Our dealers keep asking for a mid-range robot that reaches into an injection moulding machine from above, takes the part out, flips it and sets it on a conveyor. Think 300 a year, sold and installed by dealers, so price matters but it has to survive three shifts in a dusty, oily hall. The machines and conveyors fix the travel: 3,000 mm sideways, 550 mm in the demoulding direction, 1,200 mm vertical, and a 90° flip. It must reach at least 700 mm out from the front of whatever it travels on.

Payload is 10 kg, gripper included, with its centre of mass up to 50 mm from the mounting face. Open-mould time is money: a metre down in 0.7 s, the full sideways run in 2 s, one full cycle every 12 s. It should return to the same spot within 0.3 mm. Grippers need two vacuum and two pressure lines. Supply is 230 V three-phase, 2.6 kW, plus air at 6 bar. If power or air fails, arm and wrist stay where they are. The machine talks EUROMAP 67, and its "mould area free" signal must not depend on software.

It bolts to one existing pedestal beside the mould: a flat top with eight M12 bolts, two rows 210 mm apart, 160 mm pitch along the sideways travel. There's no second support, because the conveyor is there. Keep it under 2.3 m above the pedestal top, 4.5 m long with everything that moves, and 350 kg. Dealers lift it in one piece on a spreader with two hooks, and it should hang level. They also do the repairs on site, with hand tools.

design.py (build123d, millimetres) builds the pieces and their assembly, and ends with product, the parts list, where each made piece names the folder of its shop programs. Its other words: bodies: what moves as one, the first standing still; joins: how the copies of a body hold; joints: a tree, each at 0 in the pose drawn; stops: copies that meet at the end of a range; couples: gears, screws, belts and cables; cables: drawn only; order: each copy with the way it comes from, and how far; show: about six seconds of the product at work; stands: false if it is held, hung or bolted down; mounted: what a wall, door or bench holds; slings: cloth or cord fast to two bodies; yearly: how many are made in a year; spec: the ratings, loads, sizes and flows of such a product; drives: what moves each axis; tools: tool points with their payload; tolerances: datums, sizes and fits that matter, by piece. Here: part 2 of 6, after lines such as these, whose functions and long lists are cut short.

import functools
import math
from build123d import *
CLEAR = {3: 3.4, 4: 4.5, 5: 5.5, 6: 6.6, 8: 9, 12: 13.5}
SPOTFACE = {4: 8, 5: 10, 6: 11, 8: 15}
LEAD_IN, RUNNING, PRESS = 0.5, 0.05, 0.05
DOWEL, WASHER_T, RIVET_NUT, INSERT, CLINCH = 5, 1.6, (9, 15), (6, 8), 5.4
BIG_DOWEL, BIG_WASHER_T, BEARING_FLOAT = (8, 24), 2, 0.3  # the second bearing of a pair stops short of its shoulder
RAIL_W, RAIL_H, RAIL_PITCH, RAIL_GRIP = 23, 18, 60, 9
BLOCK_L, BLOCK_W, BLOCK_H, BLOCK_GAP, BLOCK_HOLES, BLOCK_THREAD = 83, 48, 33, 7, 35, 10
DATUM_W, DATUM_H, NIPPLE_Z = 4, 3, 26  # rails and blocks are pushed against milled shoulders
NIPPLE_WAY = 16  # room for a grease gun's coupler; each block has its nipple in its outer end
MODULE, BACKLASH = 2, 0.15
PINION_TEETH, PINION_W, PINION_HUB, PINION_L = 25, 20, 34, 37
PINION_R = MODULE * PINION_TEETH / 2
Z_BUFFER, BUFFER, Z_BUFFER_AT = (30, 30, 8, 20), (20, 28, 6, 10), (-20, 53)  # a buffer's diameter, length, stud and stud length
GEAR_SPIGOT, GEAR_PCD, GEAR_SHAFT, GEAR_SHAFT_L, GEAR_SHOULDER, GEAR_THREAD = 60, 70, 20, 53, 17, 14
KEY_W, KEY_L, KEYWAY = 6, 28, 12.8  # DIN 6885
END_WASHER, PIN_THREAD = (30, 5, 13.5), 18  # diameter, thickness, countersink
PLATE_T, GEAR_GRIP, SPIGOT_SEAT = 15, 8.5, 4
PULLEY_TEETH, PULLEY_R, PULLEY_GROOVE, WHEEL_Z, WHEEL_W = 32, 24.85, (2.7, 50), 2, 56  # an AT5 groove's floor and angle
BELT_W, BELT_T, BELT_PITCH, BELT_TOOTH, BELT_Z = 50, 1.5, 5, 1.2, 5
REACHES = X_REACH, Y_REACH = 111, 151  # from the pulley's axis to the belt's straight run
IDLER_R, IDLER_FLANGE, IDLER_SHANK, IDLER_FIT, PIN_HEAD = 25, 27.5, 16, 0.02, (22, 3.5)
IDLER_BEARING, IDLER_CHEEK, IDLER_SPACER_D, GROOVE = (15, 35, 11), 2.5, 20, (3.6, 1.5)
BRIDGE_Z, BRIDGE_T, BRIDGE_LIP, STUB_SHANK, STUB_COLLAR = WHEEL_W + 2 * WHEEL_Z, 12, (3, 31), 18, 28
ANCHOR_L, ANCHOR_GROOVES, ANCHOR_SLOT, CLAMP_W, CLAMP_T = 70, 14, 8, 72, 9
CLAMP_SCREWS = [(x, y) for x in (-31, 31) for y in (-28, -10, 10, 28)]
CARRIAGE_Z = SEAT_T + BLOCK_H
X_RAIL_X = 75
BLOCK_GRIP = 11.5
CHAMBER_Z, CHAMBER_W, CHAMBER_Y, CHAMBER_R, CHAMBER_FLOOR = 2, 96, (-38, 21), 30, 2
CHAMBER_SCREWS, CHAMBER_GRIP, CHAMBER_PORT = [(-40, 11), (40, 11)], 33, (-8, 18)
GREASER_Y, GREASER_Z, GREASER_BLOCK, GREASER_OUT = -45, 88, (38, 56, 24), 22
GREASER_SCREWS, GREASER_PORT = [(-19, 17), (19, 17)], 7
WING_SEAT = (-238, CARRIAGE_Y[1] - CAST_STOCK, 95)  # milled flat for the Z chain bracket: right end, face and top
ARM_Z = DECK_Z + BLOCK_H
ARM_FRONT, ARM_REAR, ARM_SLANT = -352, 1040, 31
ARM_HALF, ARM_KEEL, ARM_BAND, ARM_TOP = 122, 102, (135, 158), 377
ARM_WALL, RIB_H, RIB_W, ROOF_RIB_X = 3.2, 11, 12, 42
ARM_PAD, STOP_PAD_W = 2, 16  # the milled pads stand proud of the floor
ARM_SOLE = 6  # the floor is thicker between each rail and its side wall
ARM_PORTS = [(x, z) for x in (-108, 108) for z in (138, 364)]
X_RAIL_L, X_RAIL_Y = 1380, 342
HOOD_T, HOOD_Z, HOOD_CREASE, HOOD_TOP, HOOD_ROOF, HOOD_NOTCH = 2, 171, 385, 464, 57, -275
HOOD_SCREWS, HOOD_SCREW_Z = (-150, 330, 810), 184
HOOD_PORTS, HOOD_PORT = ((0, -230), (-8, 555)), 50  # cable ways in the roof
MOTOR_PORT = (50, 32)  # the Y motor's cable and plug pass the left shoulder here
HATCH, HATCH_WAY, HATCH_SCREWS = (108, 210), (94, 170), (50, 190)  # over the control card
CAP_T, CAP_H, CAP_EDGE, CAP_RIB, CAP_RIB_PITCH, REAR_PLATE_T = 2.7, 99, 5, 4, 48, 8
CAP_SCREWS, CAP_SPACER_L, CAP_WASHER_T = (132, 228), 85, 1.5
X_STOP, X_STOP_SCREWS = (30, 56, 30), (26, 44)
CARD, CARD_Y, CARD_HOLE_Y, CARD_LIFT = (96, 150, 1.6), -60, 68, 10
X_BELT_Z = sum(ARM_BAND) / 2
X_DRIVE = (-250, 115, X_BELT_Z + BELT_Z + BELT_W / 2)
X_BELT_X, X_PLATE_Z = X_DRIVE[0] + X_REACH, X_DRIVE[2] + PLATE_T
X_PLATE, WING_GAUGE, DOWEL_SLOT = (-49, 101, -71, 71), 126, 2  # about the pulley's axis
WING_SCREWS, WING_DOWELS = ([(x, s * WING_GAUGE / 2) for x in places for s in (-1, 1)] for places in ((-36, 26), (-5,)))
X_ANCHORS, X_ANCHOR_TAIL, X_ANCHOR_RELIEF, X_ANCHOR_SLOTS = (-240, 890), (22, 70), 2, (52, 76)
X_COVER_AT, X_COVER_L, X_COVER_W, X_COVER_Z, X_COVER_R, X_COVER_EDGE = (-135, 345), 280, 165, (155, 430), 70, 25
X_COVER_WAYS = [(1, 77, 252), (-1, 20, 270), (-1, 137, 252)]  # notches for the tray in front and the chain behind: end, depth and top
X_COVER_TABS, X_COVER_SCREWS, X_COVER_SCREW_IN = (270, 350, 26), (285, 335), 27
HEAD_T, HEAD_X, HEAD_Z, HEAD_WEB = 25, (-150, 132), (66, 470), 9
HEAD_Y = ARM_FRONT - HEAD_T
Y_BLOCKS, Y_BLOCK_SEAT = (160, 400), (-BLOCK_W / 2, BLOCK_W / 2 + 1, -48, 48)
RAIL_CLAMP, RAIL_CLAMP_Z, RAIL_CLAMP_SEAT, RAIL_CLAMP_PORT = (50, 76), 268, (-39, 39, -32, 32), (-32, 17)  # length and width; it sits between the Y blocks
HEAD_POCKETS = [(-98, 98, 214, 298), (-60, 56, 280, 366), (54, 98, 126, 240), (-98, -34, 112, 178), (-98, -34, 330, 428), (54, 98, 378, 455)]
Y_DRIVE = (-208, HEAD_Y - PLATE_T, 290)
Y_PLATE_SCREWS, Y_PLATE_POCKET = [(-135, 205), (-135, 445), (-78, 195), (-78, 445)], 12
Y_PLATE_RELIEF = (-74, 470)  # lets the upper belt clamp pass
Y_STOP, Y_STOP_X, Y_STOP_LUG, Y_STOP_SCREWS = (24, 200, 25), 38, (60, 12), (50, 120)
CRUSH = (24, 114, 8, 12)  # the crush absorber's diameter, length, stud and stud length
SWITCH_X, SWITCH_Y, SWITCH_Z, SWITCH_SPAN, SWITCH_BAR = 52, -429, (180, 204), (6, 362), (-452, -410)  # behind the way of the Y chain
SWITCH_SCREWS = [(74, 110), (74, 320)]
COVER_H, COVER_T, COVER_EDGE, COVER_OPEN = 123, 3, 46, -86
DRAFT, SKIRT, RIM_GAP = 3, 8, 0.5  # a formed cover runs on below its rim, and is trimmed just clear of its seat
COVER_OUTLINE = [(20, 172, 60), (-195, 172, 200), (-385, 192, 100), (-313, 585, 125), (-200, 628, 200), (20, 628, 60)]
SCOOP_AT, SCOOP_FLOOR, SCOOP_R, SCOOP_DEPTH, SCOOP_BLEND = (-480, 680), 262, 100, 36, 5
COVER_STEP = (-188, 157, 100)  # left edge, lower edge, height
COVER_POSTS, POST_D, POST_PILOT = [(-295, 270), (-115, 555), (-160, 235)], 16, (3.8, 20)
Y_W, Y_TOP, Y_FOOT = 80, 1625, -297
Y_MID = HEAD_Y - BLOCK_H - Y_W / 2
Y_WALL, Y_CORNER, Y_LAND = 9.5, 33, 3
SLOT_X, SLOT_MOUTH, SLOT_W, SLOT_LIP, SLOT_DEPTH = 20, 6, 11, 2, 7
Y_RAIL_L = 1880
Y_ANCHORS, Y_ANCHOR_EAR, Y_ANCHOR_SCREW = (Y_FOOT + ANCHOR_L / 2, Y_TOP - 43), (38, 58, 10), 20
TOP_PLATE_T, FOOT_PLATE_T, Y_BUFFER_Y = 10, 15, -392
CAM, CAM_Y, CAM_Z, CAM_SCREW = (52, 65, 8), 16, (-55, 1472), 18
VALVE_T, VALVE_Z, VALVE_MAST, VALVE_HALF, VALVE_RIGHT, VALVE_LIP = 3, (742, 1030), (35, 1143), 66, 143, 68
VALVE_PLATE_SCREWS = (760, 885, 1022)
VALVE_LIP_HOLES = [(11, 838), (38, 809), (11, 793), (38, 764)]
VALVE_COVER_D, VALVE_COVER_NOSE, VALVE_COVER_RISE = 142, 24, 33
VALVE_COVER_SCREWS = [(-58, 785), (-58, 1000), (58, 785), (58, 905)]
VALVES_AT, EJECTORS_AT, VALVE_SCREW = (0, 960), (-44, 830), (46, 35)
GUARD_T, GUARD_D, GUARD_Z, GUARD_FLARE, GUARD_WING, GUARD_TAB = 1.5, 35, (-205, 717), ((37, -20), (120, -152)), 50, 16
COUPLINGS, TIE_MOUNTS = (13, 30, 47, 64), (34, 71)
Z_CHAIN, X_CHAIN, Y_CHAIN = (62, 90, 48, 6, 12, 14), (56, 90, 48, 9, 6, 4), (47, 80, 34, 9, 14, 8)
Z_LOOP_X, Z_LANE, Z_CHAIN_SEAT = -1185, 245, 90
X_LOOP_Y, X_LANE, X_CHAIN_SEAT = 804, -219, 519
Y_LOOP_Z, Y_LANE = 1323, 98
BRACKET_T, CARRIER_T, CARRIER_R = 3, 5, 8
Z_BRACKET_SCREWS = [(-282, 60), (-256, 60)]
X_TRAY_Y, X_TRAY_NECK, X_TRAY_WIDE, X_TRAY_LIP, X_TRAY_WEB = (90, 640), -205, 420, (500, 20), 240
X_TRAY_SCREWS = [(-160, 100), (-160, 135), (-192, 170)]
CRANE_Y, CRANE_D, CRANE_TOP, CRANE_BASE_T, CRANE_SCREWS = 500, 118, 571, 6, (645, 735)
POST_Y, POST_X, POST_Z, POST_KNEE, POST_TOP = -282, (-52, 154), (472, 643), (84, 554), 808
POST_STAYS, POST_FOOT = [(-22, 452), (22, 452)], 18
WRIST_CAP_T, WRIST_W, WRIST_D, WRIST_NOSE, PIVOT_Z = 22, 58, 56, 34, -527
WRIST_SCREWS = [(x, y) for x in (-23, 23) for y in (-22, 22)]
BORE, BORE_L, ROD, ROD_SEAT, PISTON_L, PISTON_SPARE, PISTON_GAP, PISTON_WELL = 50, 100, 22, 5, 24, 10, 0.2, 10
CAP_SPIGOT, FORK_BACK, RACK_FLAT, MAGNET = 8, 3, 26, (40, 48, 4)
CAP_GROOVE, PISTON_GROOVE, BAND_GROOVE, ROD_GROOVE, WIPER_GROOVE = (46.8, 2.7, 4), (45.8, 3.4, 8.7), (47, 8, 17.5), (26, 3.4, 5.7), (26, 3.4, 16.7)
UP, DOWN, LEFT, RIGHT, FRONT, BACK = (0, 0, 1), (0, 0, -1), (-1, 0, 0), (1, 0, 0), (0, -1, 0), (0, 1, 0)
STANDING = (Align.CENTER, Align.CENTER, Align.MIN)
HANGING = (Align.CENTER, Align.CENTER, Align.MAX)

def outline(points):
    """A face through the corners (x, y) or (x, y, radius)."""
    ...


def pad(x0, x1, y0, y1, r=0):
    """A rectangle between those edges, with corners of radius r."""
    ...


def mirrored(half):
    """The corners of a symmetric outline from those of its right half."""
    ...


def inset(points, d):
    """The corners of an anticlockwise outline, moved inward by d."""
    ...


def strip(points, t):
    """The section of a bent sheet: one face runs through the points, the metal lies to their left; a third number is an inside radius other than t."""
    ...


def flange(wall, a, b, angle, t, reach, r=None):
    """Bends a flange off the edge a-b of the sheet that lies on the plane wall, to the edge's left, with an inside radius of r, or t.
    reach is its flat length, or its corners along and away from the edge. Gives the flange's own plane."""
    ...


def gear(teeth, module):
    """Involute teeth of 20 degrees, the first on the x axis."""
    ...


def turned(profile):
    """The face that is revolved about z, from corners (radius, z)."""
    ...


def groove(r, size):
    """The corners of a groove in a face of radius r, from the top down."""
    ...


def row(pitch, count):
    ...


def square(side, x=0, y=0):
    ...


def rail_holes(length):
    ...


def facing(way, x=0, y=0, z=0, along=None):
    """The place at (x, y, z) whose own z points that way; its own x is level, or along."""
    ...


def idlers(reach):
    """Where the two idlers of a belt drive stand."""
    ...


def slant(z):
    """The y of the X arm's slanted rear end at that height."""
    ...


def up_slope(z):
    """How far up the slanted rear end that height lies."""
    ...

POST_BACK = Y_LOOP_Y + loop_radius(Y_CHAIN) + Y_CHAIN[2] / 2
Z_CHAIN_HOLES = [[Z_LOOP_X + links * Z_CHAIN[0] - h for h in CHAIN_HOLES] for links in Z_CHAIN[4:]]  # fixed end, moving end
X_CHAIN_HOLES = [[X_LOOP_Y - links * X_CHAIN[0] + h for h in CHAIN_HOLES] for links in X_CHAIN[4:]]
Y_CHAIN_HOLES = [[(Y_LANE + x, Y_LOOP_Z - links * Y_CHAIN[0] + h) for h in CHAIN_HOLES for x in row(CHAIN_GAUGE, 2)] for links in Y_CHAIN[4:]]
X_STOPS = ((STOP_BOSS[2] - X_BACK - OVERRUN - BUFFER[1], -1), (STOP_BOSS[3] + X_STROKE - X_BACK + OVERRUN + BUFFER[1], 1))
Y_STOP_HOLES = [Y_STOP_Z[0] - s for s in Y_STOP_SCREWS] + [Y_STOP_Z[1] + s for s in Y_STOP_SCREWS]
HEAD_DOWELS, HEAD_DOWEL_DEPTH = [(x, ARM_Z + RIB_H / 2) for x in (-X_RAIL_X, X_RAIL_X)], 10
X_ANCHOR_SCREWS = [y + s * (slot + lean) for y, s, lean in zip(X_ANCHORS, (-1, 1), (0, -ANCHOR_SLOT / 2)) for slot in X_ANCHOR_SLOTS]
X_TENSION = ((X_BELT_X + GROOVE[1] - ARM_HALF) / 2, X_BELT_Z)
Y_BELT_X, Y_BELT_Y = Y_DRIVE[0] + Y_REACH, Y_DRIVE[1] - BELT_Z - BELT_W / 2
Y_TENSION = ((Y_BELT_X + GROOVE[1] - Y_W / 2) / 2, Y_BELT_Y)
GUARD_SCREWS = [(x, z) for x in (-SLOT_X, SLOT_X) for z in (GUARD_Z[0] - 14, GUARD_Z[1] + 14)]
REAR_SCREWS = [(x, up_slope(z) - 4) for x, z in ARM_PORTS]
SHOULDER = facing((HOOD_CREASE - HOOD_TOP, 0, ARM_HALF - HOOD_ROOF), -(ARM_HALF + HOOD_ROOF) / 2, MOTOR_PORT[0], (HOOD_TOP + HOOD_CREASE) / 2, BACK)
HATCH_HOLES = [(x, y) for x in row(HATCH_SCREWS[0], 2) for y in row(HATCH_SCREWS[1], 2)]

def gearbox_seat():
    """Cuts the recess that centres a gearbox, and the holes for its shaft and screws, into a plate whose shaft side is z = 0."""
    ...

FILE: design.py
def pinion_profile():
    """The blank of the traverse pinion, teeth at the bottom and hub on top."""
    bore, hub, tip, c = GEAR_SHAFT / 2, PINION_HUB / 2, PINION_R + MODULE, LEAD_IN
    return [(bore + c, 0), (tip - c, 0), (tip, c), (tip, PINION_W - c), (tip - c, PINION_W), (hub, PINION_W), (hub, PINION_L - c), (hub - c, PINION_L), (bore + c, PINION_L), (bore, PINION_L - c), (bore, c)]


def make_z_pinion():
    with BuildPart() as pinion:
        revolve(turned(pinion_profile()), Axis.Z)
        extrude(gear(PINION_TEETH, MODULE), PINION_L, mode=Mode.INTERSECT)
        extrude(pad(0, KEYWAY, -KEY_W / 2, KEY_W / 2), PINION_L, mode=Mode.SUBTRACT)
    return pinion.part


def make_end_washer():
    """Holds the pinion on its gearbox shaft."""
    with BuildPart() as washer:
        Cylinder(END_WASHER[0] / 2, END_WASHER[1], align=STANDING)
        chamfer(washer.edges().filter_by(GeomType.CIRCLE).sort_by(Axis.Z)[-1], LEAD_IN)
        with Locations((0, 0, END_WASHER[1])):
            CounterSinkHole(CLEAR[6] / 2, END_WASHER[2] / 2, END_WASHER[1], 90)
    return washer.part


def make_grease_chamber():
    """Cup round the pinion, open toward the rack."""
    height = CARRIAGE_Z - CHAMBER_Z
    with BuildPart() as chamber:
        extrude(pad(-CHAMBER_W / 2, CHAMBER_W / 2, *CHAMBER_Y, 5), height)
        with Locations((0, 0, CHAMBER_FLOOR)):
            Cylinder(CHAMBER_R, height, align=STANDING, mode=Mode.SUBTRACT)
        with Locations([facing(DOWN, *hole) for hole in CHAMBER_SCREWS]):
            CounterBoreHole(CLEAR[4] / 2, SPOTFACE[4] / 2, height - CHAMBER_GRIP)
        with Locations(facing(RIGHT, CHAMBER_W / 2, *CHAMBER_PORT)):
            Hole(INSERT[0] / 2, CHAMBER_W / 4)
    return chamber.part


def make_greaser_block():
    """Carries the grease cartridge; a cross hole leads the grease to the tube."""
    depth, width, height = GREASER_BLOCK
    with BuildPart() as block:
        extrude(pad(0, depth, -width / 2, width / 2), height)
        with Locations((GREASER_OUT, 0, height)):
            Hole(10 / 2, 20)
        with Locations(facing(FRONT, GREASER_OUT, -width / 2, GREASER_PORT)):
            Hole(5 / 2, width / 2)
        with Locations([facing(RIGHT, depth, *hole) for hole in GREASER_SCREWS]):
            Hole(CLEAR[4] / 2)
    return block.part


# ================================================================ Belt drives
def drive_seats(reach):
    """Cuts the seats for the gearbox and the two idler pins into a drive plate, whose belt side is z = 0."""
    gearbox_seat()
    with Locations([facing(DOWN, *pin, -PLATE_T) for pin in idlers(reach)]):
        CounterBoreHole(IDLER_SHANK / 2, PIN_HEAD[0] / 2 + 0.5, PIN_HEAD[1], PLATE_T)


def from_x_pulley(points):
    return [(x - X_DRIVE[0], X_DRIVE[1] - y) for x, y in points]


def make_x_drive_plate():
    """Lies on the carriage's pedestal with the gearbox above and the wheels below; one dowel has a hole, the other a slot. Its own z points down."""
    with BuildPart() as plate:
        with BuildSketch():
            add(pad(*X_PLATE, 10))
            with Locations(WING_DOWELS[0]):
                SlotCenterToCenter(DOWEL_SLOT, BIG_DOWEL[0], rotation=90, mode=Mode.SUBTRACT)
        extrude(amount=-PLATE_T)
        drive_seats(X_REACH)
        with Locations(WING_DOWELS[1]):
            CounterSinkHole(BIG_DOWEL[0] / 2, BIG_DOWEL[0] / 2 + LEAD_IN, PLATE_T, 90)
        with Locations(WING_SCREWS):
            Hole(CLEAR[6] / 2)
        with Locations(from_x_pulley(X_TRAY_SCREWS)):
            Hole(5 / 2)
    return plate.part


def from_y_pulley(points):
    return [(p[0] - Y_DRIVE[0], p[1] - Y_DRIVE[2], *p[2:]) for p in points]


def make_y_drive_plate():
    """Carries the Y drive and closes the back of its cover."""
    right, (step, tab, _), (narrow, neck) = Y_DRIVE[0] + Y_REACH - 5, COVER_STEP, Y_PLATE_RELIEF
    with BuildPart() as plate:
        rim = [(right, tab, 6), (step, tab, 14), (step, COVER_OUTLINE[1][1] + 1), *COVER_OUTLINE[2:-1], (narrow, COVER_OUTLINE[-1][1], 6), (narrow, neck, 6), (right, neck - 10, 6)]
        extrude(outline(from_y_pulley(rim)), -PLATE_T)
        extrude(outline(from_y_pulley([(-160, 410, 12), (-330, 360, 12), (-298, 562, 50), (-160, 604, 12)])), -Y_PLATE_POCKET, mode=Mode.SUBTRACT)
        drive_seats(Y_REACH)
        with Locations(from_y_pulley(Y_PLATE_SCREWS)):
            CounterBoreHole(CLEAR[8] / 2, SPOTFACE[8] / 2, 8.5)
        with Locations(from_y_pulley(COVER_POSTS)):
            Hole(CLEAR[5] / 2)
    return plate.part


def stub_profile():
    """Shank for the pulley's bore, collar, a shoulder for the inner ring, and the bearing's seat; z = 0 is the pulley's end."""
    r, shank, bore, c = IDLER_BEARING[0] / 2 + 0.005, (GEAR_SHAFT + PRESS) / 2, CLEAR[6] / 2, LEAD_IN
    top = WHEEL_Z + IDLER_BEARING[2]
    collar = [(STUB_COLLAR / 2, 0), (STUB_COLLAR / 2, WHEEL_Z - c), (r + 2, WHEEL_Z - c), (r + 2, WHEEL_Z)]
    return [(bore, -STUB_SHANK), (shank - c, -STUB_SHANK), (shank, 1 - STUB_SHANK), (shank, 0), *collar, (r, WHEEL_Z), (r, top - c), (r - c, top), (bore, top)]


def make_pulley_stub():
    """Carries the pulley's outer end in the bridge, so that the belt does not hang on the gearbox shaft alone."""
    with BuildPart() as stub:
        revolve(turned(stub_profile()), Axis.Z)
    return stub.part


def make_drive_bridge(reach=Y_REACH):
    """Ties the outer ends of both idler pins to the pulley's outboard bearing, whose outer ring is free to slide in it as far as a lip."""
    seat, ear, (x, y), (lip, mouth) = IDLER_BEARING[1] / 2, 14, idlers(reach)[1], BRIDGE_LIP
    hub = seat + 9
    with BuildPart() as bridge:
        with BuildSketch():
            add(outline([(-hub, -hub + 6, 20), (x + ear, -y - ear - 4, ear), (x + ear, y + ear + 4, ear), (-hub, hub - 6, 20)]))
            add(outline([(hub + 3, -16, 6), (x - ear, 10 - y, 8), (x - ear, y - 10, 8), (hub + 3, 16, 6)]), mode=Mode.SUBTRACT)
        extrude(amount=BRIDGE_T + lip)
        extrude(Plane.XY.offset(BRIDGE_T) * pad(hub + 9, x + ear, -2 * y, 2 * y), lip, mode=Mode.SUBTRACT)
        with Locations(facing(DOWN)):
            CounterBoreHole(mouth / 2, seat, IDLER_BEARING[2] + BEARING_FLOAT)
            Cone(seat, seat + LEAD_IN, LEAD_IN, align=HANGING, mode=Mode.SUBTRACT)
        with Locations(idlers(reach)):
            Hole(IDLER_BEARING[0] / 2)
    return bridge.part


def make_x_drive_bridge():
    return make_drive_bridge(X_REACH)


def make_idler():
    """Flanged roller on two 6202 bearings."""
    seat, width, cheek, c = (IDLER_BEARING[1] - IDLER_FIT) / 2, IDLER_BEARING[2], IDLER_CHEEK, LEAD_IN

    def half(depth):
        return [(seat - 2, depth), (seat, depth), (seat, c), (seat + c, 0), (IDLER_FLANGE, 0), (IDLER_FLANGE, cheek), (IDLER_R, cheek)]

    with BuildPart() as idler:
        revolve(turned(half(width) + [(r, WHEEL_W - z) for r, z in reversed(half(width + BEARING_FLOAT))]), Axis.Z)
    return idler.part


def spacer_sleeve(bearing, outside, span):
    """Stands between the inner rings of two bearings, so that the clamping force goes past their balls."""
    with BuildPart() as sleeve:
        Cylinder(outside / 2, span - 2 * bearing[2], align=STANDING)
        Hole(bearing[0] / 2 + 0.1)
    return sleeve.part


def make_idler_spacer():
    return spacer_sleeve(IDLER_BEARING, IDLER_SPACER_D, WHEEL_W)


def idler_pin_profile():
    """Head, the shank that is pressed into the plate from behind, and the seat for bearings and bridge."""
    r, shank, head, c = IDLER_BEARING[0] / 2 - 0.01, (IDLER_SHANK + PRESS) / 2, PIN_HEAD[0] / 2, LEAD_IN
    low, neck, top = c - PLATE_T, PIN_HEAD[1] - PLATE_T, BRIDGE_Z + BRIDGE_T - c
    return [(0, low), (head - c, low), (head, low + c), (head, neck), (shank, neck), (shank, -2), (r, -c), (r, top - c), (r - c, top), (0, top)]


def make_idler_pin():
    with BuildPart() as pin:
        revolve(turned(idler_pin_profile()), Axis.Z)
        with Locations((0, 0, idler_pin_profile()[-1][1])):
            Hole(8 / 2, PIN_THREAD)
    return pin.part


def belt_grip():
    """Adds the ribs between the belt's teeth to an anchor whose belt face is z = 0, and taps it for the clamp on each side of them."""
    extrude(pad(-BELT_W / 2, BELT_W / 2, -ANCHOR_L / 2, ANCHOR_L / 2), -GROOVE[1])
    for y in row(BELT_PITCH, ANCHOR_GROOVES):
        extrude(pad(-BELT_W / 2, BELT_W / 2, y - GROOVE[0] / 2, y + GROOVE[0] / 2), -GROOVE[1], mode=Mode.SUBTRACT)
    with Locations(CLAMP_SCREWS):
        Hole(5 / 2)


def make_y_anchor():
    """Holds an end of the Y belt. An M8 screw in line with the belt takes its pull; two slot nuts keep it square on the arm."""
    back, (root, tip, ear) = Y_BELT_X + Y_W / 2, Y_ANCHOR_EAR
    with BuildPart() as anchor:
        section = [(-CLAMP_W / 2, -GROOVE[1]), (-CLAMP_W / 2, back), (tip, back), (tip, back + ear), (root, back + ear), (root, -GROOVE[1])]
        extrude(Plane.XZ * outline(section), ANCHOR_L / 2, both=True)
        belt_grip()
        with BuildSketch(), Locations([(Y_BELT_Y - Y_MID + SLOT_X, s * Y_ANCHOR_SCREW) for s in (-1, 1)]):
            SlotCenterToCenter(ANCHOR_SLOT, CLEAR[5], rotation=90)
        extrude(amount=back, mode=Mode.SUBTRACT)
        with Locations([facing((0, s, 0), 0, s * ANCHOR_L / 2, Y_BELT_X - Y_TENSION[0]) for s in (-1, 1)]):
            Hole(8 / 2, 25)
    return anchor.part


def make_x_anchor():
    """Holds an end of the X belt. The land on its back bears on the arm's band; its tail takes two screws and, in front, the tension screw."""
    (width, tail), half, back = X_ANCHOR_TAIL, ANCHOR_L / 2, X_BELT_X + ARM_HALF
    with BuildPart() as anchor:
        side = [(width / 2, -half - tail), (width / 2, -half, 8.5), (CLAMP_W / 2, -half), (CLAMP_W / 2, half)]
        extrude(Plane.XY.offset(-GROOVE[1]) * outline(mirrored(side)), back + X_ANCHOR_RELIEF + GROOVE[1])
        extrude(Plane.XY.offset(back) * pad(-width / 2, width / 2, -half - tail, half), X_ANCHOR_RELIEF)
        belt_grip()
        with BuildSketch(), Locations([(0, -y) for y in X_ANCHOR_SLOTS]):
            SlotCenterToCenter(ANCHOR_SLOT, CLEAR[8], rotation=90)
        extrude(amount=back, mode=Mode.SUBTRACT)
        with Locations(facing(FRONT, 0, -half - tail, X_BELT_X - X_TENSION[0])):
            Hole(6 / 2, half + tail - X_ANCHOR_SLOTS[1])
    return anchor.part


def make_belt_clamp():
    """Seats on the anchor at each side of the belt; its channel keeps all fourteen teeth in their grooves."""
    with BuildPart() as clamp:
        Box(CLAMP_W, ANCHOR_L, CLAMP_T, align=STANDING)
        Box(BELT_W + 0.5, ANCHOR_L, GROOVE[1] + BELT_T, align=STANDING, mode=Mode.SUBTRACT)
        with Locations(CLAMP_SCREWS):
            Hole(CLEAR[5] / 2)
    return clamp.part


def x_cover_half(depth, wall=0):
    """Half the X drive cover's length at that depth from its rim, less that wall."""
    return X_COVER_L / 2 - wall - depth * math.tan(math.radians(DRAFT))


X_COVER_HOLES = [facing((s * math.cos(math.radians(DRAFT)), 0, math.sin(math.radians(DRAFT))), s * x_cover_half(X_COVER_SCREW_IN), z, X_COVER_SCREW_IN, BACK) for s in (1, -1) for z in X_COVER_SCREWS]


def x_cover_body(wall):
    """The X drive cover as a solid, less that wall; it runs on below the hem. Its own x points forward, its y up, and z = 0 is the rim."""
    (hem, top), half = X_COVER_Z, x_cover_half(-SKIRT, wall)
    grow = half - X_COVER_L / 2
    with BuildPart() as body:
        extrude(Plane.XY.offset(-SKIRT) * pad(-half, half, hem - X_COVER_R - SKIRT - grow, top + grow, X_COVER_R + grow), SKIRT + X_COVER_W - wall, taper=DRAFT)
        fillet(body.faces().sort_by(Axis.Z)[-1].edges(), X_COVER_EDGE - wall)
    return body.part


def make_x_drive_cover():
    """Narrow thermoformed hood behind the X motor, over the ends of the Z and X chains; it is open below and toward the arm."""
    with BuildPart() as cover:
        add(x_cover_body(0))
        add(x_cover_body(COVER_T), mode=Mode.SUBTRACT)
        split(bisect_by=Plane.XY)
        split(bisect_by=Plane.ZX.offset(X_COVER_Z[0]))
        for s, depth, top in X_COVER_WAYS:
            extrude(Plane.ZX.offset(top) * pad(-SKIRT, depth, *sorted((0, s * X_COVER_L))), -top, mode=Mode.SUBTRACT)
        with Locations(X_COVER_HOLES):
            Hole(CLEAR[5] / 2, 2 * COVER_T)
    return cover.part


def y_cover_body(wall):
    """The Y drive cover as a solid, less that wall; it runs on to the right of where the cover is trimmed."""
    foot, spread, (left, low, height) = Plane.XY.offset(-SKIRT), SKIRT * math.tan(math.radians(DRAFT)), COVER_STEP
    with BuildPart() as body:
        extrude(foot * outline(inset(from_y_pulley(COVER_OUTLINE)[::-1], wall - spread)), SKIRT + COVER_H - wall, taper=DRAFT)
        fillet(body.faces().sort_by(Axis.Z)[-1].edges(), COVER_EDGE - wall)
        extrude(foot * outline(inset(from_y_pulley([(left, low, 14), (COVER_OPEN + 40, low), (COVER_OPEN + 40, Y_DRIVE[2]), (left, Y_DRIVE[2])]), wall - spread)), SKIRT + height - wall, taper=DRAFT)
        fillet(body.faces().filter_by(Plane.XY).sort_by(Axis.Z)[1].edges().group_by(Axis.Y)[0], 7 - wall)
        floor, r = COVER_H - SCOOP_DEPTH - wall, SCOOP_R + wall
        with Locations(Location(from_y_pulley([SCOOP_AT])[0], 90)):
            add(round_part((0, floor), (SCOOP_FLOOR + r, floor, r), (SCOOP_FLOOR + r, floor + 2 * r), (0, floor + 2 * r)), mode=Mode.SUBTRACT)
        scoop = [face for face in body.faces() if face.bounding_box().min.Z > floor - 1 and face.bounding_box().min.Z < floor + 0.01]
        fillet(Shell(scoop).edges().filter_by(lambda edge: sum(edge in face.edges() for face in scoop) == 1), SCOOP_BLEND - wall)
    return body.part


def make_y_drive_cover():
    """Thermoformed shell with a scooped corner, trimmed open toward the arm."""
    with BuildPart() as cover:
        add(y_cover_body(0))
        add(y_cover_body(COVER_T), mode=Mode.SUBTRACT)
        split(bisect_by=Plane.YZ.offset(COVER_OPEN - Y_DRIVE[0]), keep=Keep.BOTTOM)
        split(bisect_by=Plane.XY.offset(RIM_GAP))
    return cover.part


def make_cover_post():
    """Bonded inside the Y drive cover and screwed from behind."""
    with BuildPart() as post:
        Cylinder(POST_D / 2, COVER_H - COVER_T, align=STANDING)
        chamfer(post.edges().filter_by(GeomType.CIRCLE), LEAD_IN)
        Hole(POST_PILOT[0] / 2, POST_PILOT[1])
    return post.part


# ================================================================ X arm
def x_profile_section():
    """Hollow extrusion with screw bosses in the corners, ribs for the roof fittings, and pads for the rails and stops.
    The left rail lies against a shoulder; the right one is tightened as the arm is run through the blocks."""
    wall, side, floor, edge = ARM_WALL, ARM_HALF - HOOD_T, ARM_Z + ARM_PAD, RAIL_W / 2
    with BuildSketch() as section:
        add(outline(mirrored([(ARM_KEEL, floor, 3), (ARM_HALF, ARM_BAND[0], 6), (ARM_HALF, ARM_BAND[1]), (side - 3, ARM_BAND[1]), (side - 3, HOOD_Z - 2), (side, HOOD_Z - 2), (side, ARM_TOP, 6)])))
        sole = [(X_RAIL_X, floor + wall), (X_RAIL_X, floor + ARM_SOLE), (ARM_KEEL - 1, floor + ARM_SOLE, 5)]
        room = [*sole, (112, 121), (101, 131, 5), (101, 145, 5), (113, 153, 3), (113, HOOD_SCREW_Z + 7), (side - wall, HOOD_SCREW_Z + 11), (side - wall, 353, 2), (101, 357, 5), (101, ARM_TOP - wall, 2)]
        add(outline(mirrored(room)), mode=Mode.SUBTRACT)
        for x in (-X_RAIL_X, 0, X_RAIL_X):
            add(pad(x - RIB_W / 2, x + RIB_W / 2, ARM_Z, ARM_Z + RIB_H, 2))
        for x in (-X_RAIL_X, X_RAIL_X):
            add(pad(x - edge, x + edge, ARM_Z, floor))
        add(pad(edge - X_RAIL_X, edge + DATUM_W - X_RAIL_X, ARM_Z - DATUM_H, floor))
        add(pad(-STOP_PAD_W / 2, STOP_PAD_W / 2, ARM_Z - DATUM_H, floor))
        for x in (-ROOF_RIB_X, ROOF_RIB_X):
            add(pad(x - RIB_W / 2, x + RIB_W / 2, ARM_TOP - RIB_H, ARM_TOP, 2))
    return section.sketch


REAR = facing((0, math.cos(math.radians(ARM_SLANT)), math.sin(math.radians(ARM_SLANT))), 0, ARM_REAR, ARM_Z, LEFT)  # the slanted end, y up the slope


def make_x_profile():
    with BuildPart() as profile:
        extrude(Plane.XZ.offset(-ARM_FRONT) * x_profile_section(), ARM_FRONT - slant(ARM_Z - 2 * DATUM_H))
        split(bisect_by=Plane(REAR), keep=Keep.BOTTOM)
        for y, s in X_STOPS:  # each stop sits in a notch, whose end takes the blow
            extrude(Plane.XY.offset(ARM_Z) * pad(-STOP_PAD_W, STOP_PAD_W, *sorted((y - s * 2, y + s * X_STOP[1]))), -DATUM_H, mode=Mode.SUBTRACT)
        underside = [(x, X_RAIL_Y + y) for x in (-X_RAIL_X, X_RAIL_X) for y in rail_holes(X_RAIL_L)] + [(0, y + s * d) for y, s in X_STOPS for d in X_STOP_SCREWS]
        with Locations([(*hole, ARM_Z) for hole in underside]):
            Hole(6 / 2, RIB_H + 1)
        with Locations([(s * ROOF_RIB_X, y, ARM_TOP) for s in (-1, 1) for y in (*CRANE_SCREWS, POST_Y - POST_FOOT)]):
            Hole(6 / 2, RIB_H + 1)
        with Locations((0, CARD_Y, ARM_TOP)), GridLocations(2 * ROOF_RIB_X, 2 * CARD_HOLE_Y, 2, 2):
            Hole(3 / 2, RIB_H + 1)
        with Locations([facing(LEFT, -ARM_HALF, y, X_BELT_Z) for y in X_ANCHOR_SCREWS]):
            Hole(8 / 2, 24)
        with Locations([facing(LEFT, -ARM_HALF, y, HOOD_SCREW_Z) for y in HOOD_SCREWS]):
            Hole(5 / 2, 11)
        with Locations([facing(FRONT, x, ARM_FRONT, z) for x, z in ARM_PORTS]):
            Hole(8 / 2, 20)
        with Locations([facing(FRONT, x, ARM_FRONT, z) for x, z in HEAD_DOWELS]):
            Hole(DOWEL / 2, 9)
        with Locations(REAR), Locations(REAR_SCREWS):
            Hole(4 / 2, 10)
    return profile.part


def make_hood():
    """Five walls bent from one sheet; the roof and the right shoulder are notched for the chain post."""
    t, (run, drop) = HOOD_T, (ARM_HALF - HOOD_ROOF, HOOD_TOP - HOOD_CREASE)
    pitch = math.degrees(math.atan2(drop, run))
    top_cut, crease_cut = (2 * t * math.tan(math.radians(a / 2)) for a in (pitch, 90 - pitch))
    half, shoulder, wall = HOOD_ROOF - top_cut, math.hypot(run, drop) - top_cut - crease_cut, HOOD_CREASE - HOOD_Z - crease_cut
    roof, ends = Plane.XY.offset(HOOD_TOP - t), [slant(z) - 1 for z in (HOOD_TOP, HOOD_CREASE, HOOD_Z)]
    with BuildPart() as hood:
        extrude(roof * pad(-half, half, HOOD_NOTCH, ends[0]), t)
        # Left side, measured backward from the notch
        front, (top, crease, hem) = ARM_FRONT - HOOD_NOTCH, (y - HOOD_NOTCH for y in ends)
        left = flange(roof, (-half, HOOD_NOTCH), (-half, ends[0]), -pitch, t, [(front, t), (-t, t), (0, 0), (top, 0), (crease, shoulder), (front, shoulder)])
        flange(left, (front, shoulder), (crease, shoulder), pitch - 90, t, [(0, 0), (crease - front, 0), (hem - front, wall), (0, wall)])
        with Locations(SHOULDER):
            Hole(MOTOR_PORT[1] / 2, 2 * t)
        # Right side, measured forward from the rear end
        right = flange(roof, (half, ends[0]), (half, HOOD_NOTCH), -pitch, t, [(0, 0), (top, 0), (top, shoulder), (top - crease, shoulder)])
        flange(right, (top - crease, shoulder), (top, shoulder), pitch - 90, t, [(0, 0), (crease, 0), (crease + t, t), (crease - front, t), (crease - front, wall), (crease - hem, wall)])
        with BuildSketch(roof), Locations((0, CARD_Y)):
            RectangleRounded(*HATCH_WAY, 3)
        extrude(amount=t, mode=Mode.SUBTRACT)
        with Locations((0, CARD_Y, HOOD_TOP)), Locations(HATCH_HOLES):
            Hole(CLINCH / 2, 2 * t)
        with Locations([(*port, HOOD_TOP) for port in HOOD_PORTS]):
            Hole(HOOD_PORT / 2, 2 * t)
        with Locations([(s * ROOF_RIB_X, y, HOOD_TOP) for s in (-1, 1) for y in CRANE_SCREWS]):
            Hole(CLEAR[6] / 2, 2 * t)
        with Locations([facing(LEFT, -ARM_HALF, y, HOOD_SCREW_Z) for y in HOOD_SCREWS]):
            Hole(CLEAR[5] / 2, 2 * t)
    return hood.part


def make_card_hatch():
    """Lets the control card be plugged and changed with the hood on."""
    with BuildPart() as hatch:
        with BuildSketch():
            RectangleRounded(*HATCH, 6)
        extrude(amount=HOOD_T)
        with Locations(HATCH_HOLES):
            Hole(CLEAR[4] / 2)
    return hatch.part


def make_rear_plate():
    """Bridges the profile's end under the cap and carries the cap's spacers."""
    low, high = up_slope(ARM_PORTS[0][1]) - 12, up_slope(ARM_PORTS[1][1]) + 3
    with BuildPart() as plate:
        extrude(outline(mirrored([(ARM_HALF - 7, low, 4), (ARM_HALF - 7, low + 22, 4), (25, low + 60, 20), (25, high - 60, 20), (ARM_HALF - 7, high - 22, 4), (ARM_HALF - 7, high, 4)])), REAR_PLATE_T)
        with Locations(REAR_SCREWS):
            Hole(CLEAR[4] / 2)
        with Locations([(0, v) for v in CAP_SCREWS]):
            Hole(6 / 2)
    return plate.part


def make_x_stop():
    """Hangs under the X profile and carries a buffer."""
    width, length, height = X_STOP
    with BuildPart() as stop:
        extrude(pad(-width / 2, width / 2, 0, length), -height)
        with Locations([facing(DOWN, 0, y, -height) for y in X_STOP_SCREWS]):
            CounterBoreHole(CLEAR[6] / 2, SPOTFACE[6] / 2, height - 20)
        with Locations(facing(FRONT, 0, 0, -18)):
            Hole(BUFFER[2] / 2, 14)
    return stop.part


def make_control_card():
    """Gathers the arm's switches and valves, and talks to the cabinet over CAN."""
    with BuildPart() as card:
        with BuildSketch():
            RectangleRounded(*CARD[:2], 3)
            with GridLocations(2 * ROOF_RIB_X, 2 * CARD_HOLE_Y, 2, 2):
                Circle(3.2 / 2, mode=Mode.SUBTRACT)
        extrude(amount=CARD[2])
    return card.part

# ================================================================ Head
def make_head_plate():
    """Flanged to the X profile; carries the Y blocks, stops and drive plate. Its own y is up, and z = 0 is its back."""
    (left, right), (low, high) = HEAD_X, HEAD_Z
    with BuildPart() as plate:
        extrude(outline([(left + 40, low, 6), (right - 24, low, 6), (right, ARM_BAND[0] + 5, 10), (right, HOOD_CREASE - 4, 10), (right - 18, 403, 12), (right - 18, high, 6), (left, high, 6), (left, ARM_BAND[0] - 5, 12)]), HEAD_T)
        for pocket in HEAD_POCKETS:
            extrude(pad(*pocket, 11), HEAD_T - HEAD_WEB, mode=Mode.SUBTRACT)
        extrude(Pos(0, RAIL_CLAMP_Z) * pad(-28, 28, -28, 28, 6), HEAD_T)  # an island in the pockets takes the rail clamp's screws
        extrude(Pos(0, RAIL_CLAMP_Z, HEAD_T) * pad(*RAIL_CLAMP_SEAT, 6.5), -Y_LAND, mode=Mode.SUBTRACT)
        for z in Y_BLOCKS:  # the left wall of each seat is the block's datum
            extrude(Pos(0, z, HEAD_T) * pad(*Y_BLOCK_SEAT, 6.5), -Y_LAND, mode=Mode.SUBTRACT)
        for z, edge in zip(Y_BLOCKS, HEAD_Z):  # a groove leads to each block's grease nipple
            extrude(Pos(0, 0, HEAD_T) * pad(-NIPPLE_WAY / 2, NIPPLE_WAY / 2, *sorted((z, edge))), -Y_LAND, mode=Mode.SUBTRACT)
        with Locations([(x, z, HEAD_T) for x, z in ARM_PORTS if x > 0]):
            Hole(CLEAR[8] / 2)
        with Locations([(x, z, HEAD_T) for x, z in ARM_PORTS if x < 0]):
            CounterBoreHole(CLEAR[8] / 2, SPOTFACE[8] / 2, 10)
        with Locations((*X_TENSION, HEAD_T)):
            CounterBoreHole(CLEAR[6] / 2, SPOTFACE[6] / 2, 10)
        with Locations([facing(DOWN, *hole) for z in (*Y_BLOCKS, RAIL_CLAMP_Z) for hole in square(BLOCK_HOLES, 0, z)]):
            CounterBoreHole(CLEAR[6] / 2, SPOTFACE[6] / 2, HEAD_T - Y_LAND - BLOCK_GRIP)
        with Locations(Y_PLATE_SCREWS):
            Hole(8 / 2)
        with Locations([(Y_STOP_X, z, HEAD_T) for z in Y_STOP_HOLES]):
            Hole(6 / 2, 14)
        with Locations([(*hole, HEAD_T) for hole in SWITCH_SCREWS]):
            Hole(5 / 2, 13)
        with Locations(POST_STAYS):
            Hole(6 / 2, 13)
        with Locations(facing(DOWN, *HEAD_DOWELS[0])):
            CounterSinkHole(DOWEL / 2, DOWEL / 2 + LEAD_IN, HEAD_DOWEL_DEPTH, 90)
        with BuildSketch(), Locations(HEAD_DOWELS[1]):
            SlotCenterToCenter(DOWEL_SLOT, DOWEL)  # the second dowel only clocks the plate
        extrude(amount=HEAD_DOWEL_DEPTH, mode=Mode.SUBTRACT)
    return plate.part


def make_y_stop():
    """Bar on the head that the arm's buffer meets at either end of the stroke; its lug bears on the head plate's edge."""
    (width, length, thick), (lug, depth) = Y_STOP, Y_STOP_LUG
    with BuildPart() as stop:
        extrude(Plane.YZ * outline([(0, 0), (length - lug, 0), (length - lug, -depth), (length, -depth), (length, thick), (0, thick)]), width / 2, both=True)
        with Locations([(0, y, thick) for y in Y_STOP_SCREWS]):
            CounterBoreHole(CLEAR[6] / 2, SPOTFACE[6] / 2, thick - 15)
        with Locations(facing(BACK, 0, length, HEAD_Y - Y_BUFFER_Y)):
            Hole(CRUSH[2] / 2, CRUSH[3] + 5)
    return stop.part


def make_switch_bracket():
    """Angle beside the Y arm that holds the two arm-up switches, one above the other."""
    t, (low, high), (front, back) = BRACKET_T, SWITCH_SPAN, (y - HEAD_Y for y in SWITCH_BAR)
    wall, heel, foot, head = Plane.YZ.offset(SWITCH_X), -2 * t, SWITCH_SCREWS[0][1] - 15, SWITCH_SCREWS[1][1] + 15
    with BuildPart() as bracket:
        extrude(wall * outline([(front, low, 3), (back, low, 3), (back, foot, 3), (heel, foot), (heel, head), (back, head, 3), (back, high, 3), (front, high, 3)]), t)
        flange(wall, (heel, head), (heel, foot), 90, t, 28)
        with Locations([facing(FRONT, x, 0, z) for x, z in SWITCH_SCREWS]):
            Hole(CLEAR[5] / 2, 2 * BRACKET_T)
        with Locations([facing(RIGHT, SWITCH_X, SWITCH_Y - HEAD_Y, z) for z in SWITCH_Z]):
            Hole(12 / 2, 2 * BRACKET_T)
    return bracket.part


# ================================================================ Chain brackets
def make_z_chain_bracket():
    """Angle on the back of the carriage's wing that takes the moving end of the Z chain."""
    face, left, (right, low) = WING_SEAT[1], Z_CHAIN_HOLES[1][1] - 11, Z_BRACKET_SCREWS[1]
    with BuildPart() as bracket:
        section = strip([(Z_LANE + Z_CHAIN[1] / 2, Z_CHAIN_SEAT), (face, Z_CHAIN_SEAT, CARRIER_R), (face, low - 14)], CARRIER_T)
        extrude(Plane.YZ.offset(left) * section, right + 8 - left, RIGHT)
        with Locations([facing(BACK, x, face, z) for x, z in Z_BRACKET_SCREWS] + [Pos(x, Z_LANE, Z_CHAIN_SEAT) for x in Z_CHAIN_HOLES[1]]):
            Hole(CLEAR[5] / 2, 2 * CARRIER_T)
    return bracket.part


def make_x_chain_tray():
    """Its floor is screwed to the X drive plate and carries the lower leg of the X chain; its web closes the X drive cover, and holds it on two tabs. It lies as the cover does."""
    t, heel, (rim, middle), (start, end), (low, high, tab) = CARRIER_T, CARRIER_T + CARRIER_R, X_COVER_AT, X_TRAY_Y, X_COVER_TABS
    side, top, foot = x_cover_half(heel, COVER_T) - heel / math.cos(math.radians(DRAFT)), X_COVER_Z[1] - 2 * COVER_T, X_PLATE_Z + heel
    front, rear, length = middle - start, middle - end, end - start
    neck, wide = (rim - heel - x for x in (X_TRAY_NECK, X_LANE - X_CHAIN[1] / 2 - 2))
    with BuildPart() as tray:
        web = [(side, X_TRAY_WEB, 10), (side, top, X_COVER_R - heel), (-side, top, X_COVER_R - heel), (-side, X_TRAY_WEB, 10)]
        extrude(outline([(rear, foot), (front, foot), (front, foot + 12, 6), (X_COVER_L / 2 + 20, X_TRAY_WEB, 40), *web, (-X_COVER_L / 2 - 20, X_TRAY_WEB, 40), (rear, foot + 12, 6)]), t)
        flange(Plane.XY, (side, high), (side, low), 90 + DRAFT, t, tab, CARRIER_R)
        flange(Plane.XY, (-side, low), (-side, high), 90 + DRAFT, t, tab, CARRIER_R)
        step = X_TRAY_WIDE - start
        floor = flange(Plane.XY, (front, foot), (rear, foot), 90, t, [(0, 0), (length, 0), (length, wide), (step, wide, 10), (step - 30, neck, 10), (0, neck, 6)], CARRIER_R)
        flange(floor, (X_TRAY_LIP[0] - start, wide), (length, wide), 90, t, X_TRAY_LIP[1], CARRIER_R)
        with Locations(floor), Locations([(y - start, rim - heel - x) for x, y in X_TRAY_SCREWS + [(X_LANE, y) for y in X_CHAIN_HOLES[0]]]):
            Hole(CLEAR[5] / 2, 2 * t)
        with Locations(X_COVER_HOLES):
            Hole(5 / 2, 2 * t)
    return tray.part


def make_x_chain_bracket():
    """Hollow arm on the hood that takes the moving end of the X chain. Its own y is up, and z = 0 is the back of its front wall."""
    t, left, floor, foot = BRACKET_T, X_LANE - X_CHAIN[1] / 2 + 1, X_CHAIN_SEAT + BRACKET_T, HOOD_TOP + CRANE_BASE_T
    crown, heel, depth, right = (-8, CRANE_TOP), (27, foot), CRANE_D - 2 * t, X_LANE + X_CHAIN[1] / 2
    with BuildPart() as bracket:
        extrude(outline([(left, CRANE_TOP), crown, heel, (-43, foot), (-66, floor, 6), (left, floor)]), t)
        flange(Plane.XY, (left, floor + 2), (left, CRANE_TOP), -90, t, depth)
        flange(Plane.XY, (left + X_CHAIN[1] + 10, CRANE_TOP), (crown[0] - 2, CRANE_TOP), -90, t, depth)
        flange(Plane.XY, (crown[0] + 0.7, CRANE_TOP - 2.02), (heel[0] - 0.7, foot + 2.02), -90, t, depth)
        shelf = flange(Plane.XY, (right, floor), (left + 2, floor), -90, t, depth)
        with Locations(shelf), Locations([(right - X_LANE, y - CRANE_Y - 2 * t) for y in X_CHAIN_HOLES[1]]):
            Hole(CLEAR[5] / 2, 2 * t)
    return bracket.part


def make_x_chain_base():
    with BuildPart() as base:
        extrude(pad(-ROOF_RIB_X - 11, ROOF_RIB_X + 11, CRANE_Y - 10, CRANE_SCREWS[1] + 35, 4), CRANE_BASE_T)
        with Locations(HOOD_PORTS[1]):
            Hole(HOOD_PORT / 2 + 5)
        with Locations([(s * ROOF_RIB_X, y) for s in (-1, 1) for y in CRANE_SCREWS]):
            Hole(CLEAR[6] / 2)
    return base.part


POST_EDGE = POST_X[1] - 2 * BRACKET_T
POST_SLOPE = Vector(POST_KNEE[0] - POST_EDGE, POST_Z[0] - POST_KNEE[1]).normalized()
GAUGE_AT = Vector(POST_EDGE + POST_KNEE[0], POST_KNEE[1] + POST_Z[0]) / 2 + Vector(-POST_SLOPE.Y, POST_SLOPE.X) * 2 * BRACKET_T
GAUGE = facing((-POST_SLOPE.Y, 0, POST_SLOPE.X), GAUGE_AT.X, (POST_Y + POST_BACK) / 2, GAUGE_AT.Y, BACK)


def make_chain_post_front():
    """Front, right wall and foot of the duct under the Y chain. Its own y is up, and z = 0 is the back of the front wall."""
    t, left, (low, high), sole = BRACKET_T, POST_X[0], POST_Z, ARM_TOP + 2 * BRACKET_T
    knee, heel, depth = Vector(POST_EDGE, POST_KNEE[1]), Vector(POST_KNEE[0], low), POST_BACK - POST_Y - 2 * BRACKET_T
    with BuildPart() as front:
        extrude(outline([(left, high), (POST_EDGE, high), (knee.X, knee.Y), (heel.X, heel.Y), (-left, low, 4), (-left, sole), (left, sole)]), t)
        flange(Plane.XY, (POST_EDGE, high), (knee.X, knee.Y + 0.5), -90, t, depth)
        slope = flange(Plane.XY, knee + POST_SLOPE * 0.5, heel, -90, t, depth)
        foot = flange(Plane.XY, (-left, sole), (left, sole), 90, t, POST_FOOT + 8)
        with Locations(slope), Locations(((heel - knee).length / 2 - 0.5, depth / 2 - t)):
            Hole(10.5 / 2, 2 * t)
        with Locations(foot), Locations([(-left + s * ROOF_RIB_X, POST_FOOT - t) for s in (-1, 1)]):
            Hole(CLEAR[6] / 2, 2 * t)
        with Locations(POST_STAYS):
            Hole(CLEAR[6] / 2, 2 * t)
    return front.part


def make_chain_post_back():
    """Back and left wall of the duct, rising into the channel that holds the Y chain's fixed end. z = 0 is its outer face."""
    t, (low, high), cheek = BRACKET_T, POST_Z, Y_LANE - Y_CHAIN[1] / 2 - 3
    left, reach = POST_X[0] + 2 * t, 44
    with BuildPart() as back:
        extrude(outline([(left, low), (left, high), (cheek, high), (cheek, POST_TOP), (POST_EDGE, POST_TOP), (POST_EDGE, high), (POST_X[1], high), (POST_X[1], POST_KNEE[1] - 2), (POST_KNEE[0] + 7, low)]), t)
        flange(Plane.XY, (left, low), (left, high), 90, t, POST_BACK - POST_Y - 2 * t)
        tall = POST_TOP - high - 4
        flange(Plane.XY, (cheek, high + 4), (cheek, POST_TOP), 90, t, [(0, 0), (tall, 0), (tall, reach, 16), (0, reach)])
        flange(Plane.XY, (POST_EDGE, POST_TOP), (POST_EDGE, high + 4), 90, t, [(0, 0), (tall, 0), (tall, reach), (0, reach, 16)])
        with Locations(Y_CHAIN_HOLES[0]):
            Hole(CLEAR[5] / 2, 2 * t)
    return back.part


# ================================================================ Y arm
def y_profile_section():
    """Square extrusion with two T-slots in each face, and a milled land with a shoulder for the rail."""
    half, room, edge = Y_W / 2, Y_W / 2 - Y_WALL, RAIL_W / 2
    slot = outline(mirrored([(SLOT_MOUTH / 2, 1), (SLOT_MOUTH / 2, -SLOT_LIP), (SLOT_W / 2, -SLOT_LIP), (SLOT_W / 2, -SLOT_DEPTH)]))
    with BuildSketch() as section:
        RectangleRounded(Y_W, Y_W, 3)
        RectangleRounded(2 * room, 2 * room, 8, mode=Mode.SUBTRACT)
        with PolarLocations(0, 4), Locations((-SLOT_X, half), (SLOT_X, half)):
            add(slot, mode=Mode.SUBTRACT)
        add(pad(-edge, edge, half, half + Y_LAND))
        add(pad(-edge - DATUM_W, -edge, half, half + Y_LAND + DATUM_H))
    return section.sketch


Y_RAIL_Z = (Y_TOP + Y_FOOT) / 2
CAM_SCREWS = [z + s * CAM_SCREW for z in CAM_Z for s in (-1, 1)]


def make_y_profile():
    half = Y_W / 2
    with BuildPart() as profile:
        extrude(Plane.XY.offset(Y_FOOT) * y_profile_section(), Y_TOP - Y_FOOT)
        with Locations([facing(BACK, 0, half + Y_LAND, Y_RAIL_Z + z) for z in rail_holes(Y_RAIL_L)]):
            Hole(6 / 2, Y_LAND + Y_WALL + 1)
        with Locations([facing(FRONT, 0, -half, z) for z in VALVE_PLATE_SCREWS] + [facing(RIGHT, half, 0, z) for z in CAM_SCREWS]):
            Hole(5 / 2, Y_WALL + 1)
        with Locations([(*hole, z) for hole in square(2 * Y_CORNER) for z in (Y_FOOT, Y_TOP)]):
            Hole(6 / 2, 24)
    return profile.part


def make_top_plate():
    """Caps the Y profile; its ears carry the tension screw and the buffer that catches the arm."""
    half, back, screw_y = Y_W / 2 + 2, Y_BUFFER_Y - Y_MID + 11, Y_TENSION[1] - Y_MID
    with BuildPart() as plate:
        extrude(outline([(-half, -half, 3), (half, -half, 3), (half, half - 8, 3), (Y_STOP_X + 11, half, 3), (Y_STOP_X + 11, back, 6), (0, back, 6), (-SLOT_X, half, 3), (Y_BELT_X - 1, half, 6), (Y_BELT_X - 1, screw_y - 12, 6), (-half, screw_y - 28, 3)]), TOP_PLATE_T)
        with Locations(square(2 * Y_CORNER)):
            Hole(CLEAR[6] / 2)
        with Locations((Y_TENSION[0], screw_y)):
            Hole(CLEAR[8] / 2)
        with Locations((Y_STOP_X, Y_BUFFER_Y - Y_MID)):
            Hole(BUFFER[2] / 2)
    return plate.part


def make_foot_plate():
    """Between the Y profile and the wrist; its ear holds the lower belt anchor, and its tail the buffer for the upper end of the stroke."""
    half, back, screw_y = Y_W / 2 + 4, Y_BUFFER_Y - Y_MID + 16, Y_TENSION[1] - Y_MID
    with BuildPart() as plate:
        ear = [(Y_BELT_X - 1, half, 6), (Y_BELT_X - 1, screw_y - 12, 6), (-half, screw_y - 28, 9)]
        extrude(outline([(-half, -half, 3), (half + 4, -half, 3), (half + 4, back, 3), (Y_STOP_X - 22, back, 3), (Y_STOP_X - 22, half, 9), *ear]), FOOT_PLATE_T)
        with Locations(square(2 * Y_CORNER)):
            Hole(CLEAR[6] / 2)
        with Locations((Y_TENSION[0], screw_y)):
            Hole(CLEAR[8] / 2)
        with Locations((Y_STOP_X, Y_BUFFER_Y - Y_MID)):
            Hole(BUFFER[2] / 2)
    return plate.part


def make_switch_cam():
    """Steel flag on the Y arm. The arm-up switches sense the lower one; the upper one has no switch"""
    width, height, thick = CAM
    with BuildPart() as cam:
        extrude(pad(CAM_Y - width / 2, CAM_Y + width / 2, -height / 2, height / 2, 2), thick)
        with Locations([(0, s * CAM_SCREW, thick) for s in (-1, 1)]):
            CounterSinkHole(CLEAR[5] / 2, 5.6, thick, 90)
    return cam.part


def make_valve_plate():
    """Carries the valves and the Y chain's moving end. Its own y is up, and z = 0 lies on the profile."""
    t, (low, high), (mast, top) = VALVE_T, VALVE_Z, VALVE_MAST
    edge, (across, along) = VALVE_RIGHT - 2 * t, VALVE_SCREW
    with BuildPart() as plate:
        extrude(outline([(-VALVE_HALF, low, 2), (-VALVE_HALF, high, 2), (mast, high, 3), (mast, top, 3), (edge, top), (edge, low)]), t)
        lip = flange(Plane.XY, (edge, top), (edge, low), -90, t, [(0, 0), (top - low, 0), (top - low, VALVE_LIP, 2), (0, VALVE_LIP, 36)])
        with Locations(lip), Locations([(top - z, v) for v, z in VALVE_LIP_HOLES]):
            Hole(CLEAR[4] / 2, 2 * t)
        extrude(pad(38, 52, 800, 890, 6), t, mode=Mode.SUBTRACT)  # cable way
        with Locations([(0, z) for z in VALVE_PLATE_SCREWS] + Y_CHAIN_HOLES[1]):
            Hole(CLEAR[5] / 2, 2 * t)
        with Locations(VALVE_COVER_SCREWS + [(VALVES_AT[0] + s * across, VALVES_AT[1] + s * along) for s in (-1, 1)] + [(EJECTORS_AT[0], EJECTORS_AT[1] + s * along) for s in (-1, 1)]):
            Hole(CLEAR[4] / 2, 2 * t)
    return plate.part


def make_valve_cover():
    """Red shield with a bowed front, open at both ends; its sides drop toward the arm."""
    half, depth, (low, high) = VALVE_HALF, VALVE_COVER_D, VALVE_Z
    with BuildPart() as cover:
        section = strip([(13 - half, 0), (-half, 0), (-half, -depth, 26), (0, -depth - VALVE_COVER_NOSE, 100), (half, -depth, 26), (half, 0), (half - 13, 0)], GUARD_T)
        extrude(Plane.XY.offset(low) * section, high - low)
        skirt = [(-4, low), (24 - depth, low + VALVE_COVER_RISE), (-2 * depth, low + VALVE_COVER_RISE), (-2 * depth, low)]
        extrude(Plane.YZ * outline(skirt), half, both=True, mode=Mode.SUBTRACT)
        with Locations([facing(BACK, x, 0, z) for x, z in VALVE_COVER_SCREWS]):
            Hole(3.2 / 2, 2 * GUARD_T)
    return cover.part


GUARD_HEEL = Vector(Y_W / 2 + 2, GUARD_Z[0])
GUARD_RUN = (GUARD_HEEL - Vector(GUARD_FLARE[1])).normalized()
GUARD_OUT = Vector(-GUARD_RUN.Y, GUARD_RUN.X)
TIE_MOUNT_AT = [tuple(Vector(GUARD_FLARE[1]) + GUARD_RUN * u - GUARD_OUT * 9)[:2] for u in TIE_MOUNTS]


def make_guard():
    """Duct for the hoses down the front of the arm; it flares to the wall that holds the tool couplings. Its own y is up."""
    t, (low, high), (neck, tip) = GUARD_T, GUARD_Z, (Vector(p) for p in GUARD_FLARE)
    half, depth, flare = neck.X, GUARD_D - 2 * t, (tip - neck).normalized()
    with BuildPart() as guard:
        extrude(outline([(-half, low), (-half, high), (half, high), *GUARD_FLARE, (GUARD_HEEL.X, low)]), t)
        flange(Plane.XY, (-half, low + 1), (-half, high - 1), -90, t, depth)
        flange(Plane.XY, (half, high - 1), (half, neck.Y + 22), -90, t, depth)
        flange(Plane.XY, neck + flare * 7, tip - flare, -90, t, GUARD_WING)
        wall = flange(Plane.XY, tip + GUARD_RUN, GUARD_HEEL - GUARD_RUN, -90, t, depth)
        with Locations(wall):
            with Locations([(u - 1, depth / 2) for u in COUPLINGS]):
                Hole(8.4 / 2, 2 * t)
            with Locations((COUPLINGS[-1] + 20, depth / 2)):
                Hole(18 / 2, 2 * t)
        for s, z in ((-1, low), (1, high)):
            end = flange(Plane.XY, (-s * (half - 1), z), (s * (half - 1), z), -90, t, depth - 2 * t)
            flange(end, (0, depth - 2 * t), (2 * half - 2, depth - 2 * t), 90, t, GUARD_TAB)
        extrude(end * pad(7, 2 * half - 9, 5, depth - 2 * t - 5, 4), t, end.z_dir, mode=Mode.SUBTRACT)  # hose way
        with Locations(TIE_MOUNT_AT):
            Hole(CLEAR[3] / 2, 2 * t)
        with Locations([(x, z, t - GUARD_D) for x, z in GUARD_SCREWS]):
            Hole(CLEAR[5] / 2, 2 * t)
    return guard.part


# ================================================================ Wrist
def make_wrist_cap():
    """Flange of the wrist and head of its cylinder, with a 46 x 2 O-ring on its spigot; the origin lies on the housing."""
    r = (BORE - RUNNING) / 2
    with BuildPart() as cap:
        extrude(pad(-Y_W / 2, Y_W / 2, -Y_W / 2, Y_W / 2, 3), WRIST_CAP_T)
        revolve(turned([(0, 0), (r, 0), *groove(r, CAP_GROOVE), (r, -CAP_SPIGOT), (0, -CAP_SPIGOT)]), Axis.Z)
        with Locations(square(2 * Y_CORNER)):
            Hole(CLEAR[6] / 2)
        with Locations([(*hole, WRIST_CAP_T) for hole in WRIST_SCREWS]):
            CounterBoreHole(CLEAR[5] / 2, SPOTFACE[5] / 2, WRIST_CAP_T - 15)
    return cap.part
